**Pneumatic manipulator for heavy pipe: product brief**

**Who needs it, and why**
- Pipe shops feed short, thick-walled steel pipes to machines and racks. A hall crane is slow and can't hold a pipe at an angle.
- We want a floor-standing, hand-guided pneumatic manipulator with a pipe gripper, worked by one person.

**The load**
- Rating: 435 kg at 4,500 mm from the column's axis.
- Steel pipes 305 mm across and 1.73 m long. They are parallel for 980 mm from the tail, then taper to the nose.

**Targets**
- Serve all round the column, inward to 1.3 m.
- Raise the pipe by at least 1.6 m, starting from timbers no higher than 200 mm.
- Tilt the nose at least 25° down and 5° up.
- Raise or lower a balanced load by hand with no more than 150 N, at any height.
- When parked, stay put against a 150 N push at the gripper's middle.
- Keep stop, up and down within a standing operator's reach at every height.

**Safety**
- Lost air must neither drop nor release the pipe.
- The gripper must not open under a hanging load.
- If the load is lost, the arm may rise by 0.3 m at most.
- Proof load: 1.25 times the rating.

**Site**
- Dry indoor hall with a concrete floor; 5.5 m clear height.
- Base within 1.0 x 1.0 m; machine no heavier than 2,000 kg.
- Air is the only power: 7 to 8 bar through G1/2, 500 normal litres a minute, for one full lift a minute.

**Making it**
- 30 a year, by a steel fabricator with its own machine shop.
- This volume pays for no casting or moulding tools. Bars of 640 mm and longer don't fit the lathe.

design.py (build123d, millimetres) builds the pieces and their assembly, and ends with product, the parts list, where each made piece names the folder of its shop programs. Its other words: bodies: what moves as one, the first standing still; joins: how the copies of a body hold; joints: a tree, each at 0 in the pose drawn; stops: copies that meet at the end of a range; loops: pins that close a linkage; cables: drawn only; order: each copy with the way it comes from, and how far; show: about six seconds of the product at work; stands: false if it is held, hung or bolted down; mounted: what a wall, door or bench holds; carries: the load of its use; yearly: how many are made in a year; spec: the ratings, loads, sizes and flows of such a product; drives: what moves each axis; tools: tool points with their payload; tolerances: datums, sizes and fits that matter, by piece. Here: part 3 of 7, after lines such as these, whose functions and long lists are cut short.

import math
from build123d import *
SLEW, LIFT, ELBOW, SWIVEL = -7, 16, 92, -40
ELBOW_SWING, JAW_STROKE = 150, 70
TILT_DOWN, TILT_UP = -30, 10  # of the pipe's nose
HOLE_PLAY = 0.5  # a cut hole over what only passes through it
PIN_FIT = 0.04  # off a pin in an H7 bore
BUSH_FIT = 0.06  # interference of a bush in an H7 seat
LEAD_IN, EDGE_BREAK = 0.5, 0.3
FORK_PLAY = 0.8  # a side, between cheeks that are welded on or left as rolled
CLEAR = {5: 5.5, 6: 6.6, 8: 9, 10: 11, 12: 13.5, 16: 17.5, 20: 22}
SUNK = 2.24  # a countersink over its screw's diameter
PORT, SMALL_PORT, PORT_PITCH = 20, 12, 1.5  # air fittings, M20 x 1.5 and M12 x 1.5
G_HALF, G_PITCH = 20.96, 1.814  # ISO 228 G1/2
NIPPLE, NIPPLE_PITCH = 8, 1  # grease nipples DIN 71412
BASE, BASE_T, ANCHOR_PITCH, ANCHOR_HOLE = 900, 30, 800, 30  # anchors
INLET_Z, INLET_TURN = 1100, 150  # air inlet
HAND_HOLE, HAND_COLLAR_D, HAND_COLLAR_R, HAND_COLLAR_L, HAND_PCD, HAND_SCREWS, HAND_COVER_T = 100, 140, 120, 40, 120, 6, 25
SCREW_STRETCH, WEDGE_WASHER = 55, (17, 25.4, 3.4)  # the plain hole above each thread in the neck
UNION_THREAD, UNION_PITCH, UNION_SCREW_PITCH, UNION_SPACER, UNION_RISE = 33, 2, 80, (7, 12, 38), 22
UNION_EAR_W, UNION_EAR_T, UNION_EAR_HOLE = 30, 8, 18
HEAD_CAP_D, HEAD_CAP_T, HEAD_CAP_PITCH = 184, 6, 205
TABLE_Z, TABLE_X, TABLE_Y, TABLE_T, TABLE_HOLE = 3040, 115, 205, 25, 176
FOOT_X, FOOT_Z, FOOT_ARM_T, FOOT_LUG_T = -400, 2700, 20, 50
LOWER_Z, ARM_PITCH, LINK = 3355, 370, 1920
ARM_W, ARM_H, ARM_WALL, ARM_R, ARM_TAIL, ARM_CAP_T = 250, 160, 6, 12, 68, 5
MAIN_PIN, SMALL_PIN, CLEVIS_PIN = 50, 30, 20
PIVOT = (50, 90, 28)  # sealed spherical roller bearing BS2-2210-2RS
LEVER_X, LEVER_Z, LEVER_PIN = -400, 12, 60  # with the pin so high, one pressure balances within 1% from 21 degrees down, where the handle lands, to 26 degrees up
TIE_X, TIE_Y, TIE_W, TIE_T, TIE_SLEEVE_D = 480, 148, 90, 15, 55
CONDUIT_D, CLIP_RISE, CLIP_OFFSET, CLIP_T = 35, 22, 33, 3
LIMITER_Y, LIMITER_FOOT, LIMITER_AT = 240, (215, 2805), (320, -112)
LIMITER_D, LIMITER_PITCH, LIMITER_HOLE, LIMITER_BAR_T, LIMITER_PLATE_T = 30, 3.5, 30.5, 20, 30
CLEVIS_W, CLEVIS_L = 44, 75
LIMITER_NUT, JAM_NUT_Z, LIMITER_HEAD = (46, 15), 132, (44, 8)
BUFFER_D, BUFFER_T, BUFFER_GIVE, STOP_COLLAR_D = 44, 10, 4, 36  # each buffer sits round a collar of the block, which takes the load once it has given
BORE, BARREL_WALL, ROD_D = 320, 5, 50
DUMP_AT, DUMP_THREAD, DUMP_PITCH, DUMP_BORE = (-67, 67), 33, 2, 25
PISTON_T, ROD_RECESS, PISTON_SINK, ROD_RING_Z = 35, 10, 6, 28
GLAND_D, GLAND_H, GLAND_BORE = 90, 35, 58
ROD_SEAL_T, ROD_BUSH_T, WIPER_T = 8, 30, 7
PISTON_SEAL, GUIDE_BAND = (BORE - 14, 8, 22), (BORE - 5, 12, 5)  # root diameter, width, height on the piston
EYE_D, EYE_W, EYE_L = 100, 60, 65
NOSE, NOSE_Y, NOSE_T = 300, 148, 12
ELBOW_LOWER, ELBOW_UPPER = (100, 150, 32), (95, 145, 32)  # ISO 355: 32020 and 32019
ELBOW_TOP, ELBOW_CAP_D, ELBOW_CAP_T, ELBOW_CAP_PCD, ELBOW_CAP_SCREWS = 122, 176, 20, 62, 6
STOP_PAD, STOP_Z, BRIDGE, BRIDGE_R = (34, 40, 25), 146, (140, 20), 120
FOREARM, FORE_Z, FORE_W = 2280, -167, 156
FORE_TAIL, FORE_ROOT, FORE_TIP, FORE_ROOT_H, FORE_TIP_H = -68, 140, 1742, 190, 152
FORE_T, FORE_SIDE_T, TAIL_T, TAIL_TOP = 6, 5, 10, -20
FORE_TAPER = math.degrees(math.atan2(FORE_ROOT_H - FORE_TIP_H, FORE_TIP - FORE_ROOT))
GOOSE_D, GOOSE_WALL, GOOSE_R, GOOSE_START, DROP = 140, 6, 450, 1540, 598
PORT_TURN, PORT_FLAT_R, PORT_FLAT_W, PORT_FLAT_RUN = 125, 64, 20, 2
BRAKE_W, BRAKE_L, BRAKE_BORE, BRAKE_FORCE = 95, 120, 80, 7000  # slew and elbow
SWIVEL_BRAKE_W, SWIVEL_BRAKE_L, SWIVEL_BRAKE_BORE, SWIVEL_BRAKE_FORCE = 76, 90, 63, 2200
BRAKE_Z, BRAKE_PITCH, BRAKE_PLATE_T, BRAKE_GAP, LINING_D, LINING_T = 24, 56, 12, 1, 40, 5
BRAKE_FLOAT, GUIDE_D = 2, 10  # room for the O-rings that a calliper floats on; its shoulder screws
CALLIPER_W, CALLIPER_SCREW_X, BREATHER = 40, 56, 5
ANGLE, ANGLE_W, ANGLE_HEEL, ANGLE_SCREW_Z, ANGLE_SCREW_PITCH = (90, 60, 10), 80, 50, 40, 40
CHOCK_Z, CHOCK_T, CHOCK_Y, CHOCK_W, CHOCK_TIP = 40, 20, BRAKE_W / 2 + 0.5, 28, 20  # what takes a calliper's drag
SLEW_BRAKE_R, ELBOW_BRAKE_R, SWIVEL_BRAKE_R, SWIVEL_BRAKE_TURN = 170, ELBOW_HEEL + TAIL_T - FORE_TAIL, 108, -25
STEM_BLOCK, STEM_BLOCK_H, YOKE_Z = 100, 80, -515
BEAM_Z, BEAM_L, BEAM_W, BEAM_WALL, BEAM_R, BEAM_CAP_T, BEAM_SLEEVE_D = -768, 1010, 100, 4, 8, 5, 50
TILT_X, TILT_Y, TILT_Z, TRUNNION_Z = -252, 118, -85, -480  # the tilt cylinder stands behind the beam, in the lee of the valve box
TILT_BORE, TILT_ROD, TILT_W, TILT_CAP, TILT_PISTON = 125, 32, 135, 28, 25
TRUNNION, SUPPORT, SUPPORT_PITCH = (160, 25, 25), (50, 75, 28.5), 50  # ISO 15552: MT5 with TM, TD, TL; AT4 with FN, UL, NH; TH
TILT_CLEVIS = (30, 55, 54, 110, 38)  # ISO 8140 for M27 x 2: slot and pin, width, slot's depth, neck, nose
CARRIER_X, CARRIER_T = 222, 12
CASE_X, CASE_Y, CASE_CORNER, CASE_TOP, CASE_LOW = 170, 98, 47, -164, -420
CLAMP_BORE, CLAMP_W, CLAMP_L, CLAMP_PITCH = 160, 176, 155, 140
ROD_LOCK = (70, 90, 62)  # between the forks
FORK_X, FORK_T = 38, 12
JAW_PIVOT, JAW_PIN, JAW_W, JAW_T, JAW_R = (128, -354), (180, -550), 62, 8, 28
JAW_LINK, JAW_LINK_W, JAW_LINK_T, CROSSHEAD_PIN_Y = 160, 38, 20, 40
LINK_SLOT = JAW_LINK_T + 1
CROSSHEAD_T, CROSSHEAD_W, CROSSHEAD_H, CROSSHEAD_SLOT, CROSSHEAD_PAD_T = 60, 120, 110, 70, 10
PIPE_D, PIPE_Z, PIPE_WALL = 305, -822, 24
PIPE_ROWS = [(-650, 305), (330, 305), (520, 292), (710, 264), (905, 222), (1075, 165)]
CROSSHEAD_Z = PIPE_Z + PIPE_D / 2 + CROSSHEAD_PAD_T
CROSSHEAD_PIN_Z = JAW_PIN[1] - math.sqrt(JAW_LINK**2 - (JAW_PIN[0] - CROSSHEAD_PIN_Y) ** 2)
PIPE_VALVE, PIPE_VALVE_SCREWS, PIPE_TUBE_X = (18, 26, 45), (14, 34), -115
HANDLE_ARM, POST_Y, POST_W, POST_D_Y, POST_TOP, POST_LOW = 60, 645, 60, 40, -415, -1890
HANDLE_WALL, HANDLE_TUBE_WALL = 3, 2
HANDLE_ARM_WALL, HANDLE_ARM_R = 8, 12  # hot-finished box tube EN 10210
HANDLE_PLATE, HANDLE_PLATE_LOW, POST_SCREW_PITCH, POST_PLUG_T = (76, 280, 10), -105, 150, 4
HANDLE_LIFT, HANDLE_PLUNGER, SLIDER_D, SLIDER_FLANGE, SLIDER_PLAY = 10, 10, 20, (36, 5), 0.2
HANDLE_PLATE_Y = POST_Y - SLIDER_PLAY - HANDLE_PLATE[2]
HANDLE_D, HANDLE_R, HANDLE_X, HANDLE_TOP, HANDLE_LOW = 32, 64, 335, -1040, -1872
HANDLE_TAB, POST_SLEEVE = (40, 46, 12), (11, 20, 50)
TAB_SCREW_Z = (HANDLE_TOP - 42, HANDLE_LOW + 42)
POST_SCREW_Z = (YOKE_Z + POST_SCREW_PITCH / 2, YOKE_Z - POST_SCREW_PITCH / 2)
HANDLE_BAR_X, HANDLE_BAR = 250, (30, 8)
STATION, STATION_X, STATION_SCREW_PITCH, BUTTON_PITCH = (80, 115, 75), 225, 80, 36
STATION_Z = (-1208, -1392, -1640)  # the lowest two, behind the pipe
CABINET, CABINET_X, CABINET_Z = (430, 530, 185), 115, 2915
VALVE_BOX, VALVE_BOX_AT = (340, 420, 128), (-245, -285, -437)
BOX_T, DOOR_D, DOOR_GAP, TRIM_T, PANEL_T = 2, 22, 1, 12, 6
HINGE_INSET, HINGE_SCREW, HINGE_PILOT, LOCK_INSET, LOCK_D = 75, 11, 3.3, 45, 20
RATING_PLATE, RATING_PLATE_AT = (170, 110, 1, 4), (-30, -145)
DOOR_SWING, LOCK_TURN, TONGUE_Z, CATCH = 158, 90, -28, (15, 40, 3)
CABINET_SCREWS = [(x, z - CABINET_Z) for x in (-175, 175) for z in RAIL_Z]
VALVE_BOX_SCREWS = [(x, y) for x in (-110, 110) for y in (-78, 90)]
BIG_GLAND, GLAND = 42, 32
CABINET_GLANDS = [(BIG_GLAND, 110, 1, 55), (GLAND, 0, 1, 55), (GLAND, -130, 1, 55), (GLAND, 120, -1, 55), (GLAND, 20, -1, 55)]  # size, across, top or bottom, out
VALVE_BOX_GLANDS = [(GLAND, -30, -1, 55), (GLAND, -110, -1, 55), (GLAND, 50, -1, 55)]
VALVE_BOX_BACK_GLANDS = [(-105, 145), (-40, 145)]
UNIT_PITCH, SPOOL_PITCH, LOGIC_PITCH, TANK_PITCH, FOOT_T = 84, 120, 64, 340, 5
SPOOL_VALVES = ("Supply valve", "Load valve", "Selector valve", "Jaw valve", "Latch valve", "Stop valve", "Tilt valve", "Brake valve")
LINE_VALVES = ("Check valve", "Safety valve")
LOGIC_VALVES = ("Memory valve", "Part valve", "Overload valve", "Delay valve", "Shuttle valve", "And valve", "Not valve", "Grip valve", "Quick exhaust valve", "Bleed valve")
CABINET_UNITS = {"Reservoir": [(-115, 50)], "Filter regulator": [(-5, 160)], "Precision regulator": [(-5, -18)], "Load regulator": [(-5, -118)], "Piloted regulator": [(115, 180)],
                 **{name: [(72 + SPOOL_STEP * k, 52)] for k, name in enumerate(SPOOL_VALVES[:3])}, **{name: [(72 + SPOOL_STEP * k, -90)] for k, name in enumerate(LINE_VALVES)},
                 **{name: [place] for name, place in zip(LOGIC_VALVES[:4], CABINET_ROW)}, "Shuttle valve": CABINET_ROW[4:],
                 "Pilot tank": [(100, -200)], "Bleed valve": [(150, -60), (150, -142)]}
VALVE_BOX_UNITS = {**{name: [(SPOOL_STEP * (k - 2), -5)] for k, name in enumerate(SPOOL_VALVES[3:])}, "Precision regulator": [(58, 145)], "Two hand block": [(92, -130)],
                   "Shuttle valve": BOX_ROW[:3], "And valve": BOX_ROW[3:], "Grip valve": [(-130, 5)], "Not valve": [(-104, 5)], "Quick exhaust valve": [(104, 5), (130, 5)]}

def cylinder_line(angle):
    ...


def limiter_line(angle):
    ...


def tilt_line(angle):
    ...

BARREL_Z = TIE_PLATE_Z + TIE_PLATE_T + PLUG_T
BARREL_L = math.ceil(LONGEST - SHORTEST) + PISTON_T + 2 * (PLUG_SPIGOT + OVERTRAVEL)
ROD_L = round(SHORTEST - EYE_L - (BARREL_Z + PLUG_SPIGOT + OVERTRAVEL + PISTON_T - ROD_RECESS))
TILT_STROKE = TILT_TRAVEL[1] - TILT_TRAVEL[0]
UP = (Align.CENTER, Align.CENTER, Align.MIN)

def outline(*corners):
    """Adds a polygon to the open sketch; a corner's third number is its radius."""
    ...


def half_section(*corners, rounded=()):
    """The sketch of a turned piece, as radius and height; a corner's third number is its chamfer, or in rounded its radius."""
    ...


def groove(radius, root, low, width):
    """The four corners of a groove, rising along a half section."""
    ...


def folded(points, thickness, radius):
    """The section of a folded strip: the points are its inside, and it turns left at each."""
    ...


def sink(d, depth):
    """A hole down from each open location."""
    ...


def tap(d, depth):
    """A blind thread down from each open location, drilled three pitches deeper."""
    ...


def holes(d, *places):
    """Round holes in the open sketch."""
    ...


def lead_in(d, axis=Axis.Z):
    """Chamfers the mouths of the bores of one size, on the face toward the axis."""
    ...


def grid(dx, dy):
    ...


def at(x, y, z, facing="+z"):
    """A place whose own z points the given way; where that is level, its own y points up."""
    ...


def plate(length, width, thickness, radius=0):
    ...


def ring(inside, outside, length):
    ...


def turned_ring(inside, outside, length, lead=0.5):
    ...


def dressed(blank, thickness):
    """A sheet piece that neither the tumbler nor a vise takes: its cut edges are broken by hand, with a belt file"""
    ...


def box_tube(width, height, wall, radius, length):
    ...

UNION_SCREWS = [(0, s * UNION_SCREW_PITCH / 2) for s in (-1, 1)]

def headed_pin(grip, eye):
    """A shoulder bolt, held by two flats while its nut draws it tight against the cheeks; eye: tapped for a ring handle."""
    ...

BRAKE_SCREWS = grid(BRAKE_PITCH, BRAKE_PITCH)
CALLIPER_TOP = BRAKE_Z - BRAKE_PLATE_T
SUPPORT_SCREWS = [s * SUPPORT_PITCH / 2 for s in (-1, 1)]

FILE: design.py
def make_crosshead():
    """Measured from its underside. Going down, it draws both jaws in and bears on the pipe."""
    with BuildPart() as p:
        Box(CROSSHEAD_T, CROSSHEAD_W, CROSSHEAD_H, align=UP)
        Box(LINK_SLOT, CROSSHEAD_W, CROSSHEAD_SLOT, align=UP, mode=Mode.SUBTRACT)
        with Locations(*[at(CROSSHEAD_T / 2, s * CROSSHEAD_PIN_Y, CROSSHEAD_PIN_Z - CROSSHEAD_Z, "+x") for s in (-1, 1)]):
            sink(CLEVIS_PIN, CROSSHEAD_T)
        lead_in(CLEVIS_PIN, Axis.X)
        with Locations((0, 0, CROSSHEAD_H)):
            sink(20, CROSSHEAD_H - CROSSHEAD_SLOT)
        with Locations(*[at(-CROSSHEAD_T / 2, 0, z, "-x") for z in PIPE_VALVE_SCREWS]):
            tap(5, 13.5)
    return p.part


def make_crosshead_pad():
    return plate(CROSSHEAD_T, CROSSHEAD_W - 10, CROSSHEAD_PAD_T, 6)


def make_jaw_pivot_pin():
    return headed_pin(2 * (FORK_X + FORK_T), True)


def make_jaw_link_pin():
    return headed_pin(JAW_W, True)


def make_crosshead_pin():
    return headed_pin(CROSSHEAD_T, False)


# ================================================================ handle
def make_handle_arm():
    """With the air let out and the handle on the floor, it carries the arms, the gripper and the pipe."""
    return box_tube(HANDLE_ARM, HANDLE_ARM, HANDLE_ARM_WALL, HANDLE_ARM_R, HANDLE_PLATE_Y - STEM_BLOCK / 2)


HANDLE_VALVE_Y = POST_TOP + POST_PLUG_T + HANDLE_LIFT + HANDLE_PLUNGER - YOKE_Z
SLIDER_L = HANDLE_PLATE[2] + 2 * SLIDER_PLAY


def make_handle_plate():
    """The handle hangs in its two slots. If it lands on something, it rises in them and works the handle valve before it takes any load"""
    with BuildPart() as p:
        with BuildSketch():
            with Locations((0, HANDLE_PLATE_LOW)):
                RectangleRounded(*HANDLE_PLATE[:2], 8, align=(Align.CENTER, Align.MIN))
            with Locations(*[(0, z - YOKE_Z + HANDLE_LIFT / 2) for z in POST_SCREW_Z]):
                SlotOverall(SLIDER_D + HANDLE_LIFT, SLIDER_D + 2 * SLIDER_PLAY, rotation=90, mode=Mode.SUBTRACT)
            holes(5, *[(0, HANDLE_VALVE_Y + y) for y in PIPE_VALVE_SCREWS])
            holes(12, (0, 0))
        extrude(amount=HANDLE_PLATE[2])
    return p.part


def make_handle_slider():
    """Clamped to the post's sleeve, it runs in the plate's slot, with its flange behind the plate"""
    bore, rim, top = CLEAR[10] / 2, SLIDER_FLANGE[0] / 2, SLIDER_L + SLIDER_FLANGE[1]
    with BuildPart() as p:
        revolve(half_section((bore, 0), (SLIDER_D / 2, 0, LEAD_IN), (SLIDER_D / 2, SLIDER_L), (rim, SLIDER_L), (rim, top, LEAD_IN), (bore, top)), Axis.Z)
    return p.part


def make_handle_post():
    with BuildPart() as p:
        add(box_tube(POST_W, POST_D_Y, HANDLE_WALL, 2 * HANDLE_WALL, POST_TOP - POST_LOW))
        with Locations(*[at(0, POST_D_Y / 2, z - POST_LOW, "+y") for z in POST_SCREW_Z + TAB_SCREW_Z]):
            sink(POST_SLEEVE[1], POST_D_Y)
    return p.part


def make_post_sleeve():
    """Keeps a screw from crushing the post."""
    return ring(*POST_SLEEVE)


def make_handle_tab():
    """Measured from its screw."""
    width, height, thickness = HANDLE_TAB
    with BuildPart() as p:
        with BuildSketch():
            top = HANDLE_TOP - HANDLE_D / 2 - TAB_SCREW_Z[0]
            outline((-width / 2, top - height, 10), (width / 2, top - height, 10), (width / 2, top), (-width / 2, top))
            holes(10, (0, 0))
        extrude(amount=thickness)
    return p.part


HANDLE_HALF = (HANDLE_TOP - HANDLE_LOW) / 2


def make_handle_bow():
    """Two bows, welded end to end, make the frame."""
    with BuildPart() as p:
        with BuildLine():
            FilletPolyline((-HANDLE_X, 0), (-HANDLE_X, HANDLE_HALF), (HANDLE_X, HANDLE_HALF), (HANDLE_X, 0), radius=HANDLE_R)
        with BuildSketch(Plane.XZ), Locations((-HANDLE_X, 0)):
            Circle(HANDLE_D / 2)
            Circle(HANDLE_D / 2 - HANDLE_TUBE_WALL, mode=Mode.SUBTRACT)
        sweep()
    return p.part


def make_handle_bar():
    """Carries the control stations."""
    middle = (HANDLE_TOP + HANDLE_LOW) / 2
    with BuildPart() as p:
        with BuildSketch():
            Rectangle(HANDLE_BAR[0], 2 * HANDLE_HALF - HANDLE_D)
            holes(CLEAR[6], *[(0, z - middle + s * STATION_SCREW_PITCH / 2) for z in STATION_Z for s in (-1, 1)])
        extrude(amount=HANDLE_BAR[1])
    return p.part


# ================================================================ cabinet and valve box
def tray(width, height, depth):
    """A back with four folded sides; the long pair closes the corners."""
    t, bend = BOX_T, 2 * BOX_T
    with BuildPart() as p:
        for plane, span, run in ((Plane.XZ, width, height), (Plane.YZ, height, width)):
            inside = span / 2 - t
            extrude(plane * folded([(-inside, depth), (-inside, t), (inside, t), (inside, depth)], t, t), amount=run / 2 - bend, both=True)
        with Locations(*[(s * (width - t) / 2, 0, bend) for s in (-1, 1)]):
            Box(t, height - 1, depth - bend, align=UP)
        with Locations(*[(0, s * (height - t) / 2, bend) for s in (-1, 1)]):
            Box(width - 2 * t - 1, t, depth - bend, align=UP)
    return p.part


def hinge_heights(size):
    return [s * (size[1] / 2 - HINGE_INSET) for s in (-1, 1)]


def gland_places(size, ends, back=()):
    """Each gland's size and place on the outside of a box."""
    return [(d, at(x, end * size[1] / 2, z, "+y" if end > 0 else "-y")) for d, x, end, z in ends] + [(GLAND, at(x, y, 0, "-z")) for x, y in back]


def box_body(size, screws, glands):
    with BuildPart() as p:
        add(tray(*size))
        with Locations(*[(x, y, BOX_T) for x, y in screws]):
            sink(CLEAR[8], BOX_T)
        for d, place in glands:
            with Locations(place):
                sink(d + HOLE_PLAY, BOX_T)
        with Locations(*[at(size[0] / 2, y, size[2] + DOOR_GAP / 2 - HINGE_SCREW, "+x") for y in hinge_heights(size)]):
            sink(HINGE_PILOT, BOX_T)
    return p.part


def box_door(size):
    """Its face is at z = 0 and its rim points up, so the hinges are on its -x side."""
    with BuildPart() as p:
        add(tray(size[0], size[1] - 2 * TRIM_T, DOOR_D))
        with Locations((size[0] / 2 - LOCK_INSET, 0, BOX_T)):
            sink(LOCK_D + HOLE_PLAY, BOX_T)
        with Locations(*[at(-size[0] / 2, y, DOOR_D + DOOR_GAP / 2 - HINGE_SCREW, "-x") for y in hinge_heights(size)]):
            sink(HINGE_PILOT, BOX_T)
    return p.part


def unit_screws(name, x, y):
    across, along = (0, TANK_PITCH) if name == "Reservoir" else (0, SPOOL_PITCH) if name in SPOOL_VALVES + LINE_VALVES else (0, LOGIC_PITCH) if name in LOGIC_VALVES else (UNIT_PITCH, 0)
    return [(x + s * across / 2, y + s * along / 2) for s in (-1, 1)]


def box_panel(size, screws, units, glands=()):
    """Carries the valves"""
    with BuildPart() as p:
        with BuildSketch():
            RectangleRounded(size[0] - 50, size[1] - 50, 8)
            holes(CLEAR[8], *screws)
            holes(5, *[s for name, places in units.items() for x, y in places for s in unit_screws(name, x, y)])
            if glands:
                holes(GLAND + 20, *glands)
        extrude(amount=PANEL_T)
    return p.part


def make_door_catch():
    """The lock's tongue turns in behind it"""
    return plate(*CATCH)


def cabinet_blank():
    return box_body(CABINET, CABINET_SCREWS, gland_places(CABINET, CABINET_GLANDS))


def make_cabinet():
    return dressed(cabinet_blank(), BOX_T)


def make_cabinet_door():
    return dressed(box_door(CABINET), BOX_T)


def make_cabinet_panel():
    return box_panel(CABINET, CABINET_SCREWS, CABINET_UNITS)


def make_rating_plate():
    return dressed(plate(*RATING_PLATE), RATING_PLATE[2])


def make_cabinet_trim():
    return plate(DOOR_D, TRIM_T, CABINET[0])


def valve_box_blank():
    return box_body(VALVE_BOX, VALVE_BOX_SCREWS, gland_places(VALVE_BOX, VALVE_BOX_GLANDS, VALVE_BOX_BACK_GLANDS))


def make_valve_box():
    return dressed(valve_box_blank(), BOX_T)


def make_valve_box_door():
    return dressed(box_door(VALVE_BOX), BOX_T)


def make_valve_box_panel():
    return box_panel(VALVE_BOX, VALVE_BOX_SCREWS, VALVE_BOX_UNITS, VALVE_BOX_BACK_GLANDS)


def make_valve_box_trim():
    return plate(DOOR_D, TRIM_T, VALVE_BOX[0])


# ================================================================ bought: fasteners
# Cap screws are of class 12.9, button and countersunk screws of 10.9, hexagon bolts and tie rods of 8.8 unless noted
CAP_HEAD = {5: (8.5, 4), 6: (10, 5), 8: (13, 6), 10: (16, 8), 12: (18, 10), 16: (24, 14), 20: (30, 17)}  # diameter, socket
BUTTON_HEAD = {5: (9.5, 2.75, 3), 6: (10.5, 3.3, 4), 8: (14, 4.4, 5), 10: (17.5, 5.5, 6)}  # diameter, height, socket
HEXAGON = {8: (13, 5.3, 6.8), 10: (16, 6.4, 8.4), 12: (18, 7.5, 10.8), 16: (24, 10, 14.8), 20: (30, 12.5, 18)}  # across flats, head, nut
WASHER = {12: (13, 24, 2.5), 16: (17, 30, 3), 20: (21, 37, 3)}


def hexagon(across, low, high, mode=Mode.ADD):
    with BuildSketch(Plane.XY.offset(low)) as s:
        RegularPolygon(across / 2, 6, major_radius=False)
    extrude(s.sketch, amount=high - low, mode=mode)


def barrel(d, low, high, mode=Mode.ADD):
    """A round body along z at each open location."""
    with Locations((0, 0, low)):
        Cylinder(d / 2, high - low, align=UP, mode=mode)


def block(width, depth, low, high, mode=Mode.ADD):
    with Locations((0, 0, low)):
        Box(width, depth, high - low, align=UP, mode=mode)


def make_cap_screw(d, length):
    head, socket = CAP_HEAD[d]
    with BuildPart() as p:
        revolve(half_section((0, -length), (d / 2, -length, 0.6), (d / 2, 0), (head / 2, 0), (head / 2, d, d / 10), (0, d)), Axis.Z)
        hexagon(socket, 0.45 * d, d, Mode.SUBTRACT)
    return p.part


def make_button_screw(d, length):
    head, high, socket = BUTTON_HEAD[d]
    with BuildPart() as p:
        revolve(half_section((0, -length), (d / 2, -length, 0.6), (d / 2, 0), (head / 2, 0), (head / 2, 0.15 * high), (0.42 * head, 0.55 * high), (0.23 * head, high), (0, high)), Axis.Z)
        hexagon(socket, 0.35 * high, high, Mode.SUBTRACT)
    return p.part


def make_sunk_screw(d, length):
    head = SUNK * d / 2
    with BuildPart() as p:
        revolve(half_section((0, -length), (d / 2, -length, 0.6), (d / 2, d / 2 - head), (head, 0), (0, 0)), Axis.Z)
        hexagon(BUTTON_HEAD[d][2], -0.44 * d, 0, Mode.SUBTRACT)
    return p.part


def make_hex_bolt(d, length):
    with BuildPart() as p:
        revolve(half_section((0, -length), (d / 2, -length, 0.6), (d / 2, 0), (0, 0)), Axis.Z)
        hexagon(HEXAGON[d][0], 0, HEXAGON[d][1])
    return p.part


def make_nut(d):
    with BuildPart() as p:
        hexagon(HEXAGON[d][0], 0, HEXAGON[d][2])
        barrel(d, 0, HEXAGON[d][2], Mode.SUBTRACT)
    return p.part

def make_lock_nut(d):
    with BuildPart() as p:
        add(make_nut(d))
        barrel(1.4 * d, HEXAGON[d][2], HEXAGON[d][2] + 0.3 * d)
        barrel(d, 0, 2 * d, Mode.SUBTRACT)
    return p.part


def make_washer(d):
    return ring(*WASHER[d])


def make_wedge_washer():
    return ring(*WEDGE_WASHER)


def make_stud(d, length):
    with BuildPart() as p:
        barrel(d, -length, 0)
    return p.part


def make_set_screw(d, length):
    with BuildPart() as p:
        revolve(half_section((0, -length), (d / 2, -length, 0.6), (d / 2, 0), (0, 0)), Axis.Z)
        hexagon(d / 2, -0.6 * d, 0, Mode.SUBTRACT)
    return p.part


def make_tapping_screw(d, length):
    with BuildPart() as p:
        revolve(half_section((0, -length), (0.4, -length), (d / 2, 0.8 * d - length), (d / 2, 0), (4, 0), (4, 3.4, 1.4), (0, 3.4)), Axis.Z)
    return p.part


def make_dowel(d, length):
    """Ground to m6, and tapped for a puller."""
    r = d / 2 + 0.01
    with BuildPart() as p:
        revolve(half_section((0, 0), (r, 0, d / 10), (r, length, d / 10), (0, length)), Axis.Z)
        barrel(d / 2, length - d, length, Mode.SUBTRACT)
    return p.part


def make_anchor():
    """A bonded M27 anchor; only what stands above the floor is drawn"""
    with BuildPart() as p:
        barrel(27, -BASE_T, 42)
        barrel(50, 0, 4)
        hexagon(41, 4, 28)
    return p.part


def make_pin_ring():
    with BuildPart() as p:
        barrel(8, -13, 0)
        barrel(20, 0, 10)
        with Locations(at(0, 0, 26, "+y")):
            Torus(16, 4.5)
    return p.part


# ================================================================ bought: bearings, seals and locknuts
def raceway(size):
    """A tapered bearing's outer raceway: wide radius and its height, narrow radius."""
    d, outside, width = size
    return outside / 2 - 0.06 * (outside - d), 0.24 * width, outside / 2 - 0.18 * (outside - d)


def make_cup(size):
    """The outer ring of a tapered roller bearing; its back is at the top."""
    wide, low, narrow = raceway(size)
    with BuildPart() as p:
        revolve(half_section((wide, low), (size[1] / 2, low), (size[1] / 2, size[2], 1), (narrow, size[2])), Axis.Z)
    return p.part


def make_cone(size):
    """The inner ring with its rollers; its back is on z = 0."""
    d, outside, width = size
    wide, low, narrow = raceway(size)
    rib, tip = d / 2 + 0.22 * (outside - d), narrow + (wide - narrow) * 3 / (width - low)
    with BuildPart() as p:
        revolve(half_section((d / 2, 0, 1), (rib, 0), (rib, 0.14 * width), (wide - 0.04, low), (tip - 0.04, width - 3), (d / 2 + 0.1 * (outside - d), width - 3),
                             (d / 2 + 0.1 * (outside - d), width), (d / 2, width)), Axis.Z)
    return p.part


def make_pivot_outer():
    d, outside, width = PIVOT
    with BuildPart() as p:
        revolve(half_section((38, 0), (outside / 2, 0, 1), (outside / 2, width, 1), (38, width), (40, width / 2)), Axis.Z)
    return p.part


def make_pivot_inner():
    d, outside, width = PIVOT
    with BuildPart() as p:
        revolve(half_section((d / 2, 0, 0.5), (31, 0), (31, 1.5), (38.2, 1.5), (39.95, width / 2), (38.2, width - 1.5), (31, width - 1.5), (31, width), (d / 2, width, 0.5)), Axis.Z)
    return p.part


def make_bush(size):
    """Flanged bronze bush; the flange stands on z = 0."""
    bore, seat, length, flange, thick = size
    with BuildPart() as p:
        revolve(half_section((bore / 2 + 0.02, -length), ((seat + BUSH_FIT) / 2, -length, 0.5), ((seat + BUSH_FIT) / 2, 0), (flange / 2, 0), (flange / 2, thick), (bore / 2 + 0.02, thick, 0.5)), Axis.Z)
    return p.part


def make_dry_bush(size):
    bore, seat, length = size
    return turned_ring(bore + 0.04, seat + BUSH_FIT, length, 0.4)


def make_grease_nipple():
    with BuildPart() as p:
        revolve(half_section((0, -5.5), (NIPPLE / 2, -5.5, 0.5), (NIPPLE / 2, 0), (2.4, 0), (2.4, 6.5), (3.25, 7.5), (3.25, 9), (2, 10.5), (0, 10.5)), Axis.Z)
        hexagon(9, 0, 3.5)
    return p.part


def make_lip_seal(size):
    d, outside, width = size[0], size[1] + 0.2, size[2]
    lip = (outside - d) / 8
    with BuildPart() as p:
        revolve(half_section((d / 2 + lip, 0), (outside / 2, 0), (outside / 2, width), (outside / 2 - lip, width), (outside / 2 - lip, width / 4), (d / 2 + 2 * lip, width / 4),
                             (d / 2 + lip, 0.9 * width), (d / 2 - 0.5, 0.7 * width)), Axis.Z)
    return p.part


def make_locknut(size):
    d, outside, width, _ = size
    with BuildPart() as p:
        revolve(half_section((d / 2, 0), (outside / 2 - 5, 0), (outside / 2, 3), (outside / 2, width), (d / 2, width)), Axis.Z)
        with PolarLocations(outside / 2, 4):
            Box(7, 10, width, align=UP, mode=Mode.SUBTRACT)
    return p.part


def make_o_ring(bore, cord):
    with BuildPart() as p:
        Torus((bore + cord) / 2, cord / 2)
    return p.part


def make_piston_seal():
    return ring(PISTON_SEAL[0], BORE + 1.6, PISTON_SEAL[1] - 0.4)


def make_guide_band():
    return ring(GUIDE_BAND[0], BORE - 0.1, GUIDE_BAND[1] - 0.2)


def make_rod_bush():
    return ring(ROD_D + 0.08, GLAND_BORE + BUSH_FIT, ROD_BUSH_T)


# ================================================================ bought: cylinders, stops and fittings
def make_rod_eye():
    with BuildPart() as p:
        with Locations(at(0, 0, 0, "+y")):
            Cylinder(EYE_D / 2, EYE_W)
        barrel(ROD_D + 6, -EYE_L, 0)
        barrel(24, -EYE_L - 40, -EYE_L)
        with Locations(at(0, 0, 0, "+y")):
            Cylinder(LEVER_PIN / 2, EYE_W, mode=Mode.SUBTRACT)
        barrel(10, 0, EYE_D / 2, Mode.SUBTRACT)
    return p.part


def make_limiter_clevis():
    """A fork round the origin, its pin along y and its neck upward."""
    with BuildPart() as p:
        block(CLEVIS_W, CLEVIS_W, -20, 58)
        barrel(36, 58, CLEVIS_L)
        barrel(16, CLEVIS_L, CLEVIS_L + 28)
        block(CLEVIS_W, LIMITER_BAR_T + 2 * FORK_PLAY, -20, 44, Mode.SUBTRACT)
        with Locations(at(0, 0, 0, "+y")):
            Cylinder(CLEVIS_PIN / 2 + 0.02, CLEVIS_W, mode=Mode.SUBTRACT)
    return p.part


def make_limiter_nut():
    with BuildPart() as p:
        hexagon(LIMITER_NUT[0], 0, LIMITER_NUT[1])
        barrel(LIMITER_D, 0, LIMITER_NUT[1], Mode.SUBTRACT)
    return p.part


def make_limiter_buffer():
    return ring(STOP_COLLAR_D, BUFFER_D, BUFFER_T)


def make_stop_pad():
    return plate(*STOP_PAD)


def make_dust_ring():
    """Felt, squeezed by a third."""
    return ring(ELBOW_UPPER[1] + 10, ELBOW_CAP_D - 2, 3)


def make_brake_guide():
    shoulder = ANGLE[2] + BRAKE_FLOAT
    with BuildPart() as p:
        revolve(half_section((0, -shoulder - 13), (4, -shoulder - 13, 0.6), (4, -shoulder), (GUIDE_D / 2, -shoulder), (GUIDE_D / 2, 0), (8, 0), (8, 7, 0.8), (0, 7)), Axis.Z)
        hexagon(5, 3, 7, Mode.SUBTRACT)
    return p.part


BRAKE_ROOM = (BRAKE_Z + 25, BRAKE_Z + 55)
BRAKE_PORT_Z, BRAKE_PORT_L = BRAKE_Z + 68, 12


def brake_cylinder(width, length, bore, nose):
    """Disc springs drive its piston out, and air draws it back; one piston is drawn"""
    with BuildPart() as p:
        with BuildSketch(Plane.XY.offset(BRAKE_Z)):
            RectangleRounded(width, width, 8)
        extrude(amount=nose)
        with BuildSketch(Plane.XY.offset(BRAKE_Z + length)):
            RectangleRounded(width, width, 8)
        extrude(amount=-12)
        barrel(width - 6, BRAKE_Z, BRAKE_Z + length)
        with Locations(*BRAKE_SCREWS):
            barrel(18, BRAKE_Z, BRAKE_Z + length)
            barrel(8, BRAKE_Z, BRAKE_Z + 20, Mode.SUBTRACT)
            barrel(8, BRAKE_Z + length - 20, BRAKE_Z + length, Mode.SUBTRACT)
        with Locations(at(0, 0, BRAKE_PORT_Z, "-y")):
            barrel(14, 30, width / 2 + BRAKE_PORT_L)
        barrel(bore, *BRAKE_ROOM, Mode.SUBTRACT)
        barrel(20.1, BRAKE_Z, BRAKE_ROOM[0], Mode.SUBTRACT)
    return p.part


def make_brake_cylinder():
    """Its springs' room breathes through its end."""
    with BuildPart() as p:
        add(brake_cylinder(BRAKE_W, BRAKE_L, BRAKE_BORE, CHOCK_Z + CHOCK_T - BRAKE_Z))
        with Locations((0, 0, BRAKE_Z + BRAKE_L)):
            sink(BREATHER, 8)
            sink(3, BRAKE_Z + BRAKE_L - BRAKE_ROOM[1])
    return p.part


def make_brake_breather():
    with BuildPart() as p:
        barrel(BREATHER, -6, 0)
        barrel(9, 0, 26)
        barrel(3, -6, 26, Mode.SUBTRACT)
    return p.part


def make_swivel_brake_cylinder():
    return brake_cylinder(SWIVEL_BRAKE_W, SWIVEL_BRAKE_L, SWIVEL_BRAKE_BORE, 12)


def make_brake_piston(bore):
    with BuildPart() as p:
        barrel(LINING_D, BRAKE_GAP + LINING_T, CALLIPER_TOP)
        barrel(20, CALLIPER_TOP, BRAKE_ROOM[1])
        barrel(bore - 0.1, BRAKE_ROOM[1] - 20, BRAKE_ROOM[1])
    return p.part


def make_brake_lining():
    with BuildPart() as p:
        barrel(LINING_D, 0, LINING_T)
    return p.part


TILT_FLANGE = (131, 25)  # across, and half its thickness
TILT_ROOM = (TILT_FLANGE[1] + TILT_CAP, TILT_FLANGE[1] + TILT_CAP + TILT_PISTON + TILT_STROKE)
TILT_TOP = round(TILT_ROOM[1]) + TILT_CAP
TILT_PORTS, TILT_VALVE_L = (TILT_FLANGE[1] + TILT_CAP / 2, TILT_TOP - TILT_CAP / 2), 30


def make_tilt_cylinder():
    """A compact cylinder with an ISO 15552 trunnion flange MT5 on its front cap; measured from the trunnion"""
    span, journal, length = TRUNNION
    with BuildPart() as p:
        block(TILT_FLANGE[0], span, -TILT_FLANGE[1], TILT_FLANGE[1])
        with Locations(at(0, span / 2, 0, "+y"), at(0, -span / 2, 0, "-y")):
            barrel(journal - PIN_FIT, 0, length)
        with BuildSketch(Plane.XY.offset(TILT_FLANGE[1])):
            RectangleRounded(TILT_W, TILT_W, 12)
        extrude(amount=TILT_TOP - TILT_FLANGE[1])
        with Locations(*[at(TILT_W / 2, 0, z, "+x") for z in TILT_PORTS]):
            barrel(22, 0, TILT_VALVE_L)
        barrel(TILT_BORE, *TILT_ROOM, Mode.SUBTRACT)
        barrel(TILT_ROD + 0.1, -TILT_FLANGE[1], TILT_ROOM[0], Mode.SUBTRACT)
    return p.part


def make_tilt_rod():
    """With its ISO 8140 clevis; measured from the pin"""
    (pin, width, slot, neck, nose), top = TILT_CLEVIS, tilt_line(TILT_DOWN).length + TILT_ROOM[1]
    with BuildPart() as p:
        with BuildSketch(Plane.XZ):
            outline((-width / 2, -nose, 24), (width / 2, -nose, 24), (width / 2, 80), (-width / 2, 80))
            holes(pin + PIN_FIT, (0, 0))
        extrude(amount=width / 2, both=True)
        block(width, pin, -nose, slot, Mode.SUBTRACT)
        barrel(48, 80, neck)
        barrel(TILT_ROD, neck, top)
        barrel(TILT_BORE - 0.1, top - TILT_PISTON, top)
    return p.part


CIRCLIP, CIRCLIP_Z = (28.6, 38, 1.5), -TILT_CLEVIS[1] - 1.8


def make_tilt_clevis_pin():
    r = (TILT_CLEVIS[0] - PIN_FIT) / 2
    with BuildPart() as p:
        revolve(half_section((0, CIRCLIP_Z - 5), (r, CIRCLIP_Z - 5, 2), *groove(r, CIRCLIP[0] / 2, CIRCLIP_Z, CIRCLIP[2] + 0.1), (r, 0), (r + 4, 0), (r + 4, 4, 1), (0, 4)), Axis.Z)
    return p.part


def make_circlip():
    with BuildPart() as p:
        add(ring(*CIRCLIP))
        Box(CIRCLIP[1], 4, CIRCLIP[2], align=(Align.MIN, Align.CENTER, Align.MIN), mode=Mode.SUBTRACT)
    return p.part


SUPPORT_SINK = 13


def make_trunnion_support():
    """ISO 15552 AT4; its foot faces +x."""
    with BuildPart() as p:
        Box(*SUPPORT, align=UP)
        barrel(TRUNNION[1] + PIN_FIT, 0, SUPPORT[2], Mode.SUBTRACT)
        with Locations(*[at(-SUPPORT[0] / 2, y, SUPPORT[2] / 2, "-x") for y in SUPPORT_SCREWS]):
            sink(CLEAR[12], SUPPORT[0])
            sink(20, SUPPORT_SINK)
    return p.part


CLAMP_ROOM = (25, 25 + 10 + 30 + JAW_STROKE)
CLAMP_PORTS = (14, CLAMP_L - 14)


def make_clamp_cylinder():
    """The lock on its nose lets the rod out freely, and lets it back only while the opening port has air."""
    with BuildPart() as p:
        with BuildSketch():
            RectangleRounded(CLAMP_W, CLAMP_W, 14)
        extrude(amount=CLAMP_L)
        with BuildSketch():
            RectangleRounded(*ROD_LOCK[:2], 20)
        extrude(amount=-ROD_LOCK[2])
        with Locations(*[at(CLAMP_W / 2, 0, z, "+x") for z in CLAMP_PORTS]):
            barrel(18, 0, 16)
        barrel(CLAMP_BORE, *CLAMP_ROOM, Mode.SUBTRACT)
        barrel(40.1, -ROD_LOCK[2], CLAMP_ROOM[0], Mode.SUBTRACT)
        with Locations(*grid(CLAMP_PITCH, CLAMP_PITCH)):
            barrel(12, 0, 22, Mode.SUBTRACT)
    return p.part


def make_clamp_rod():
    """Measured from its shoulder; with the pipe gripped, the piston has 10 left to go."""
    top = CASE_LOW + CARRIER_T + CLAMP_ROOM[1] - JAW_STROKE - CROSSHEAD_Z - CROSSHEAD_H
    with BuildPart() as p:
        barrel(20, -34, 0)
        barrel(40, 0, top)
        barrel(CLAMP_BORE - 0.1, top - 30, top)
    return p.part


UNION_Z, UNION_PORT_Z, UNION_TAIL = TABLE_T + HEAD_CAP_T + UNION_RISE, 115, -18


def make_union_stem():
    """Its hexagon stands clear above the head's cap, and its lower end is tapped G1/2."""
    with BuildPart() as p:
        barrel(UNION_THREAD, UNION_TAIL, 0)
        barrel(40, 0, UNION_Z - 20)
        hexagon(41, UNION_Z - 20, UNION_Z - 4)
        barrel(25, UNION_Z - 4, 97)
        barrel(32, 72, 82)
        barrel(15, UNION_TAIL, 97, Mode.SUBTRACT)
        barrel(G_HALF, UNION_TAIL, UNION_TAIL + 14, Mode.SUBTRACT)
    return p.part


def make_union_body():
    with BuildPart() as p:
        with BuildSketch(Plane.XY.offset(UNION_Z)):
            SlotCenterToCenter(UNION_SCREW_PITCH, UNION_EAR_W, rotation=90)
            holes(UNION_EAR_HOLE, *UNION_SCREWS)
        extrude(amount=UNION_EAR_T)
        barrel(52, UNION_Z, UNION_PORT_Z + 18)
        with Locations(at(0, 0, UNION_PORT_Z, "+x")):
            barrel(24, 0, 45)
            barrel(16, 0, 45, Mode.SUBTRACT)
        barrel(25.1, UNION_Z, UNION_PORT_Z + 9, Mode.SUBTRACT)
        barrel(32.1, 71.9, 82.1, Mode.SUBTRACT)
    return p.part


def make_air_inlet():
    """Lockable ball valve, G1/2 at both ends; shut, it vents the machine."""
    with BuildPart() as p:
        barrel(G_HALF, -12, 0)
        hexagon(30, 0, 62)
        with Locations((0, 22, 30)):
            Box(12, 16, 12)
        with Locations((0, 32, 62)):
            Box(16, 4, 85)
        barrel(13, -12, 62, Mode.SUBTRACT)
        barrel(G_HALF, 48, 62, Mode.SUBTRACT)
    return p.part


HOSE_END_L = 32


def make_hose_end():
    with BuildPart() as p:
        barrel(G_HALF, -10, 0)
        hexagon(24, 0, 8)
        barrel(23, 8, HOSE_END_L)
        barrel(13, -10, HOSE_END_L, Mode.SUBTRACT)
        barrel(16, 8, HOSE_END_L, Mode.SUBTRACT)
    return p.part


BLOCKING_PORT, BLOCKING_PILOT, DUMP_PILOT, SET_DOWN_PORTS = (45, 0, 37), (32, 0, 56), (40, 0, 45), [(26, 0, 30 + 12 * k) for k in range(3)]


def make_blocking_valve():
    """Screws straight into the lift cylinder; drawn open"""
    with BuildPart() as p:
        barrel(PORT, -14, 0)
        barrel(28, 0, 23)
        hexagon(41, 23, 62)
        with Locations(at(0, 0, BLOCKING_PILOT[2], "+x")):
            barrel(10, 0, BLOCKING_PILOT[0])
        with Locations(at(0, 0, BLOCKING_PORT[2], "+x")):
            barrel(24, 0, BLOCKING_PORT[0])
            barrel(13, 0, BLOCKING_PORT[0], Mode.SUBTRACT)
        barrel(13, -14, BLOCKING_PORT[2] + 7, Mode.SUBTRACT)
    return p.part


def make_set_down_valve():
    """Feels the pressure in the lift cylinder itself, and passes it on through its third port"""
    with BuildPart() as p:
        barrel(SMALL_PORT, -10, 0)
        barrel(17, 0, 23)
        hexagon(27, 23, 62)
        for x, _, z in SET_DOWN_PORTS:
            with Locations(at(0, 0, z, "+x")):
                barrel(10, 0, x)
        barrel(5, -10, 20, Mode.SUBTRACT)
    return p.part


def make_dump_valve():
    """Screws straight into the lift cylinder, and blows off through the silencer on its top; drawn shut"""
    with BuildPart() as p:
        barrel(DUMP_THREAD, -16, 0)
        barrel(42, 0, 23)
        hexagon(50, 23, 60)
        barrel(56, 60, 100)
        with Locations(at(0, 0, DUMP_PILOT[2], "+x")):
            barrel(10, 0, DUMP_PILOT[0])
        barrel(DUMP_BORE, -16, 30, Mode.SUBTRACT)
    return p.part


PIPE_PORTS = [(x, PIPE_VALVE[2] + 12, PIPE_VALVE[0] / 2) for x in (-6, 6)]
PLUNGER_SCREWS = [Pos(0, y, PIPE_VALVE[0]) for y in PIPE_VALVE_SCREWS]


def make_plunger_valve(plunger):
    """Its plunger is drawn pushed in, as far as what it feels pushes it"""
    depth, width, height = PIPE_VALVE
    with BuildPart() as p:
        with Locations((0, height / 2 + 2)):
            block(width, height, 0, depth)
        with Locations(at(0, 0, depth / 2, "+y")):
            barrel(8, -plunger, 2)
        with Locations(*[at(x, y, z, "+y") for x, y, z in PIPE_PORTS]):
            barrel(9, -10, 0)
        with Locations(*[(0, y) for y in PIPE_VALVE_SCREWS]):
            barrel(CLEAR[5], 0, depth, Mode.SUBTRACT)
    return p.part


def make_silencer():
    with BuildPart() as p:
        barrel(PORT, -14, 0)
        barrel(28, 0, 55)
        barrel(13, -14, 55, Mode.SUBTRACT)
    return p.part


def make_air_fitting():
    with BuildPart() as p:
        barrel(SMALL_PORT, -10, 0)
        barrel(16, 0, 22)
        barrel(8, -10, 22, Mode.SUBTRACT)
    return p.part


def make_conduit_clip():
    with BuildPart() as p:
        with BuildSketch(Plane.YZ):
            with Locations((CLIP_OFFSET, CLIP_RISE)):
                Circle(CLIP_RISE)
            outline((-9, 0), (CLIP_OFFSET, 0), (CLIP_OFFSET, CLIP_T), (-9, CLIP_T))
            holes(CONDUIT_D + 1, (CLIP_OFFSET, CLIP_RISE))
        extrude(amount=11, both=True)
        barrel(CLEAR[6], 0, CLIP_T, Mode.SUBTRACT)
    return p.part


GLAND_L, GUARD_L, GLAND_ARM, GLAND_RISE, MAIN_RISE = 34, 130, 58, 26, 95


def make_gland(length):
    with BuildPart() as p:
        barrel(GLAND, -10, 0)
        hexagon(GLAND + 6, 0, 8)
        barrel(GLAND + 4, 8, GLAND_L)
        barrel(GLAND - 2, 8, length)
        barrel(GLAND - 6, -10, length, Mode.SUBTRACT)
    return p.part


def make_elbow_gland(thread, rise):
    with BuildPart() as p:
        barrel(thread, -10, rise)
        hexagon(thread + 6, 0, 6)
        with Locations(at(0, 0, rise, "+y")):
            barrel(thread + 3, -thread / 2 - 1, GLAND_ARM)
            barrel(thread - 5, 2 - thread / 2, GLAND_ARM, Mode.SUBTRACT)
        barrel(thread - 6, -10, rise, Mode.SUBTRACT)
    return p.part


def make_gland_nut(thread):
    with BuildPart() as p:
        hexagon(thread + 8, 0, 6)
        barrel(thread, 0, 6, Mode.SUBTRACT)
    return p.part


def make_grommet(bore, hole):
    with BuildPart() as p:
        revolve(half_section((bore / 2, -8), (hole / 2 + 0.4, -8, 1), (hole / 2 + 0.4, 0), (hole / 2 + 4, 0), (hole / 2 + 4, 3, 1), (bore / 2, 3, 1)), Axis.Z)
    return p.part


HINGE_L, HINGE_RISE = 44, 5


def hinge_leaf(side):
    """One leaf with its half of the knuckle; the pin lies along x."""
    with Locations((0, side * 11.5)):
        block(HINGE_L, 13, 0, 3)
    with Locations((side * (HINGE_L / 4 + 0.05), side * 3)):
        block(HINGE_L / 2 - 0.1, 6, 0, 3)
    with Locations(at(0, 0, HINGE_RISE, "+x" if side > 0 else "-x")):
        barrel(9, 0.1, HINGE_L / 2)
    with Locations((0, side * HINGE_SCREW)):
        barrel(4.6, 0, 3, Mode.SUBTRACT)


def make_door_hinge():
    with BuildPart() as p:
        hinge_leaf(-1)
        with Locations(at(0, 0, HINGE_RISE, "+x")):
            barrel(5, -1, HINGE_L / 2)
    return p.part


def make_hinge_leaf():
    with BuildPart() as p:
        hinge_leaf(1)
        with Locations(at(0, 0, HINGE_RISE, "+x")):
            barrel(5.1, 0, HINGE_L / 2, Mode.SUBTRACT)
    return p.part


def make_door_lock():
    with BuildPart() as p:
        barrel(LOCK_D, -20, 0)
        barrel(28, 0, 5)
        barrel(12.1, -20, 5, Mode.SUBTRACT)
    return p.part


def make_lock_knob():
    """Its spindle ends in a square for the tongue."""
    with BuildPart() as p:
        block(5, 22, 5.05, 18)
        barrel(12, TONGUE_Z, 5.05)
        block(8, 8, TONGUE_Z - 3, TONGUE_Z)
        barrel(5, TONGUE_Z - 3, TONGUE_Z + 7, Mode.SUBTRACT)
    return p.part


def make_lock_tongue():
    """Shut, it points to -x."""
    with BuildPart() as p:
        barrel(18, TONGUE_Z, -20.05)
        barrel(12.1, TONGUE_Z, -20, Mode.SUBTRACT)
        with BuildSketch(Plane.XY.offset(TONGUE_Z - 3)):
            with Locations((-14, 0)):
                SlotOverall(48, 20)
            Rectangle(8.1, 8.1, mode=Mode.SUBTRACT)
        extrude(amount=3)
    return p.part


def make_post_plug():
    with BuildPart() as p:
        with BuildSketch():
            RectangleRounded(POST_W, POST_D_Y, 6)
        extrude(amount=POST_PLUG_T)
        with BuildSketch():
            RectangleRounded(POST_W - 5.92, POST_D_Y - 5.92, 3)
        extrude(amount=-10)
    return p.part


# ================================================================ bought: valves, each on a foot with two holes
def valve_foot():
    block(UNIT_PITCH + 16, 30, 0, FOOT_T)
    with Locations((-UNIT_PITCH / 2, 0), (UNIT_PITCH / 2, 0)):
        barrel(CLEAR[5], 0, FOOT_T, Mode.SUBTRACT)


VALVE_PORT_Z = 44
VALVE_PORTS = {"Filter regulator": 44, "Precision regulator": 39, "Load regulator": 39, "Piloted regulator": 45, "Pilot tank": 30, "Two hand block": 44}


def valve_ports(name, turn=0):
    """A push-in elbow at each end of the body, opening toward the door."""
    with Locations(Rot(0, 0, turn)):
        with Locations(at(0, 0, VALVE_PORT_Z - 16, "+y")):
            Cylinder(7, 2 * VALVE_PORTS[name])
        with Locations((0, VALVE_PORTS[name]), (0, -VALVE_PORTS[name])):
            barrel(18, VALVE_PORT_Z - 25, VALVE_PORT_Z)


def gauge(x, y, z):
    with Locations((x, y, z)):
        barrel(12, 0, 10)
        barrel(42, 10, 30)


def make_filter_regulator():
    with BuildPart() as p:
        valve_foot()
        block(60, 60, FOOT_T, 70)
        with Locations(at(0, 0, 40, "+y")):
            barrel(52, -125, -30)
            barrel(40, 30, 70)
        with Locations((0, 20)):
            valve_ports("Filter regulator", 90)
        gauge(0, 0, 70)
    return p.part


def make_reservoir():
    with BuildPart() as p:
        block(30, TANK_PITCH + 24, 0, FOOT_T)
        block(30, 200, FOOT_T, 20)
        with Locations((0, TANK_PITCH / 2), (0, -TANK_PITCH / 2)):
            barrel(CLEAR[5], 0, FOOT_T, Mode.SUBTRACT)
        with Locations(at(0, 0, 62, "+y")):
            add(revolve(half_section((0, -158), (9, -158), (9, -145), (50, -145, 20), (50, 145, 20), (9, 145), (9, 158), (0, 158)), Axis.Z, mode=Mode.PRIVATE))
            add(revolve(half_section((0, -158), (4, -158), (4, -143), (48, -143, 19), (48, 143, 19), (4, 143), (4, 158), (0, 158)), Axis.Z, mode=Mode.PRIVATE), mode=Mode.SUBTRACT)
    return p.part


def make_regulator(name):
    with BuildPart() as p:
        valve_foot()
        block(54, 54, FOOT_T, 50)
        barrel(44, 50, 78)
        barrel(30, 78, 104)
        valve_ports(name)
    return p.part


SPOOL_PORTS = {"12": -44, "B": -22, "P": 0, "A": 22, "14": 44}
LINE_PORTS = {"1": 44, "2": -44}


def make_spool_valve(ports=SPOOL_PORTS):
    """With a push-in fitting on each port and pilot; a five-way valve exhausts through its own silencers."""
    with BuildPart() as p:
        block(20, SPOOL_PITCH + 16, 0, FOOT_T)
        block(32, 108, FOOT_T, VALVE_PORT_Z - 14)
        with Locations(*[(0, y) for y in ports.values()]):
            barrel(18, VALVE_PORT_Z - 14, VALVE_PORT_Z)
        with Locations(*unit_screws(SPOOL_VALVES[0], 0, 0)):
            barrel(CLEAR[5], 0, FOOT_T, Mode.SUBTRACT)
    return p.part


def make_piloted_regulator():
    with BuildPart() as p:
        valve_foot()
        block(62, 62, FOOT_T, 60)
        barrel(72, 60, 84)
        gauge(0, 0, 84)
        valve_ports("Piloted regulator")
    return p.part


def make_pilot_tank():
    with BuildPart() as p:
        valve_foot()
        block(66, 40, FOOT_T, 70)
        valve_ports("Pilot tank")
    return p.part


LOGIC_PORTS = {"1": -16, "2": 0, "3": 16}
PART_PORTS, EXHAUST_PORTS, BLEED_PORTS = {"1": -18, "2": -6, "3": 6, "12": 18}, {"1": -16, "2": 16}, {"1": -18}


def make_logic_valve(ports=LOGIC_PORTS):
    """Port 1 is its input and 2 its output; the others are a second input or a pilot."""
    with BuildPart() as p:
        block(20, LOGIC_PITCH + 16, 0, FOOT_T)
        block(24, 48, FOOT_T, VALVE_PORT_Z - 10)
        with Locations(*[(0, y) for y in ports.values()]):
            barrel(10, VALVE_PORT_Z - 10, VALVE_PORT_Z)
        with Locations(*unit_screws(LOGIC_VALVES[0], 0, 0)):
            barrel(CLEAR[5], 0, FOOT_T, Mode.SUBTRACT)
    return p.part


def make_bleed_valve():
    """With its knob, and a gauge that shows what is left."""
    with BuildPart() as p:
        add(make_logic_valve(BLEED_PORTS))
        for y, d, high in ((-6, 12, 56), (12.5, 23, 48)):
            with Locations((0, y)):
                barrel(8, VALVE_PORT_Z - 10, high)
                barrel(d, high - 10, high)
    return p.part


def make_two_hand_block():
    with BuildPart() as p:
        valve_foot()
        block(56, 64, FOOT_T, 62)
        barrel(12, 62, 72)
        valve_ports("Two hand block")
    return p.part


STATION_BAR_X, BUTTON_X = STATION_X - HANDLE_BAR_X, 15
STATION_SCREWS = [(STATION_BAR_X, s * STATION_SCREW_PITCH / 2) for s in (-1, 1)]
BUTTONS = [(BUTTON_X, k * BUTTON_PITCH) for k in (1, 0, -1)]


def make_control_station():
    """A die-cast case; its face is on z = 0."""
    with BuildPart() as p:
        with BuildSketch():
            RectangleRounded(STATION[0], STATION[1], 6)
        extrude(amount=-STATION[2])
        block(STATION[0] - 6, STATION[1] - 6, 3 - STATION[2], -14, Mode.SUBTRACT)
        with Locations(*STATION_SCREWS):
            sink(6, 14)
        with Locations(*BUTTONS):
            sink(22, 14)
        with Locations(at(0, STATION[1] / 2, -45, "+y"), at(0, -STATION[1] / 2, -45, "-y")):
            sink(26, 3)
    return p.part


def make_push_button():
    with BuildPart() as p:
        barrel(22, -45, 0)
        barrel(29, 0, 8)
        barrel(22, 8, 13)
    return p.part


def make_jaw_knob():
    with BuildPart() as p:
        barrel(22, -45, 0)
        barrel(29, 0, 8)
        block(7, 26, 8, 24)
    return p.part


def make_stop_button():
    with BuildPart() as p:
        revolve(half_section((0, -45), (11, -45), (11, 0), (14.5, 0), (14.5, 16), (19, 16), (19, 30, 5), (0, 30)), Axis.Z)
    return p.part


def make_pipe():
    """The work: a steel pipe with a swaged nose."""
    with BuildPart() as p:
        with BuildSketch(Plane.XZ):
            with BuildLine():
                for wall in (0, PIPE_WALL):
                    line = [(d / 2 - wall, x) for x, d in PIPE_ROWS]
                    Line(line[0], line[1])
                    Spline(*line[1:], tangents=((0, 1), (-0.2, 1)))
                for x, d in (PIPE_ROWS[0], PIPE_ROWS[-1]):
                    Line((d / 2, x), (d / 2 - PIPE_WALL, x))
            make_face()
        revolve(axis=Axis.Z)
    return p.part


def leaning(line):
    return Rot(0, math.degrees(math.atan2(line.X, line.Z)), 0)


FLOOR = Location()
HEAD = Rot(0, 0, SLEW)
HAND_HOLE_AT = Rot(0, 0, INLET_TURN) * at(HAND_COLLAR_R, 0, INLET_Z, "+x")
LOWER = HEAD * Pos(0, 0, LOWER_Z) * Rot(0, -LIFT, 0)
UPPER = HEAD * Pos(0, 0, LOWER_Z + ARM_PITCH) * Rot(0, -LIFT, 0)
ROOT = HEAD * Pos(0, 0, LOWER_Z)
TIE = LOWER * Pos(TIE_X, 0, 0) * Rot(0, LIFT, 0)
BRACKET = LOWER * Pos(LINK, 0, 0) * Rot(0, LIFT, 0)
ELBOW_AXIS = BRACKET * Pos(NOSE, 0, 0)
FORE = ELBOW_AXIS * Pos(0, 0, FORE_Z) * Rot(0, 0, ELBOW)
FORE_BELLY = FORE * Pos(FORE_ROOT, 0, FORE_T - FORE_ROOT_H) * Rot(0, -FORE_TAPER, 0) * Pos(0, 0, -FORE_T)
GOOSE = FORE * Pos(GOOSE_START, 0, -FORE_TIP_H / 2)
WRIST = FORE * Pos(FOREARM, 0, -DROP)
HOUSING = WRIST * Rot(0, 0, PORT_TURN)
TOOL = WRIST * Rot(0, 0, SWIVEL)
TOOL_FLANGE = TOOL * Rot(0, 0, SWIVEL_BRAKE_TURN)
BEAM = TOOL * Pos(0, 0, BEAM_Z)
TILTER = TOOL * Pos(TILT_X, TILT_Y, TRUNNION_Z)
TILT_EYE = BEAM * Pos(TILT_X, TILT_Y, TILT_Z)
FOOT = HEAD * Pos(FOOT_X, 0, FOOT_Z)
CYLINDER = FOOT * leaning(cylinder_line(LIFT))
EYE = CYLINDER * Pos(0, 0, cylinder_line(LIFT).length)
PISTON = EYE * Pos(0, 0, ROD_RECESS - EYE_L - ROD_L - PISTON_T)
TOP_PLUG = CYLINDER * Pos(0, 0, BARREL_Z + BARREL_L)
BOTTOM_PLUG = CYLINDER * at(0, 0, BARREL_Z, "-z")
LEVER = UPPER * Pos(LEVER_X, 0, LEVER_Z)
LIMITER_PIN = HEAD * Pos(LIMITER_FOOT[0], LIMITER_Y, LIMITER_FOOT[1])
LIMITER = LIMITER_PIN * leaning(limiter_line(LIFT))
BLOCK = LIMITER * at(0, 0, limiter_line(LIFT).length, "+y")
BOSS = LOWER * at(LIMITER_AT[0], ARM_W / 2, LIMITER_AT[1], "+y")
SIDES = ("left", "right")
CARRIERS = [BEAM * Pos(-CARRIER_X, 0, 0), BEAM * Pos(CARRIER_X, 0, 0) * Rot(0, 0, 180)]
JAWS = {"left rear": CARRIERS[0], "left front": CARRIERS[0] * Rot(0, 0, 180), "right front": CARRIERS[1], "right rear": CARRIERS[1] * Rot(0, 0, 180)}
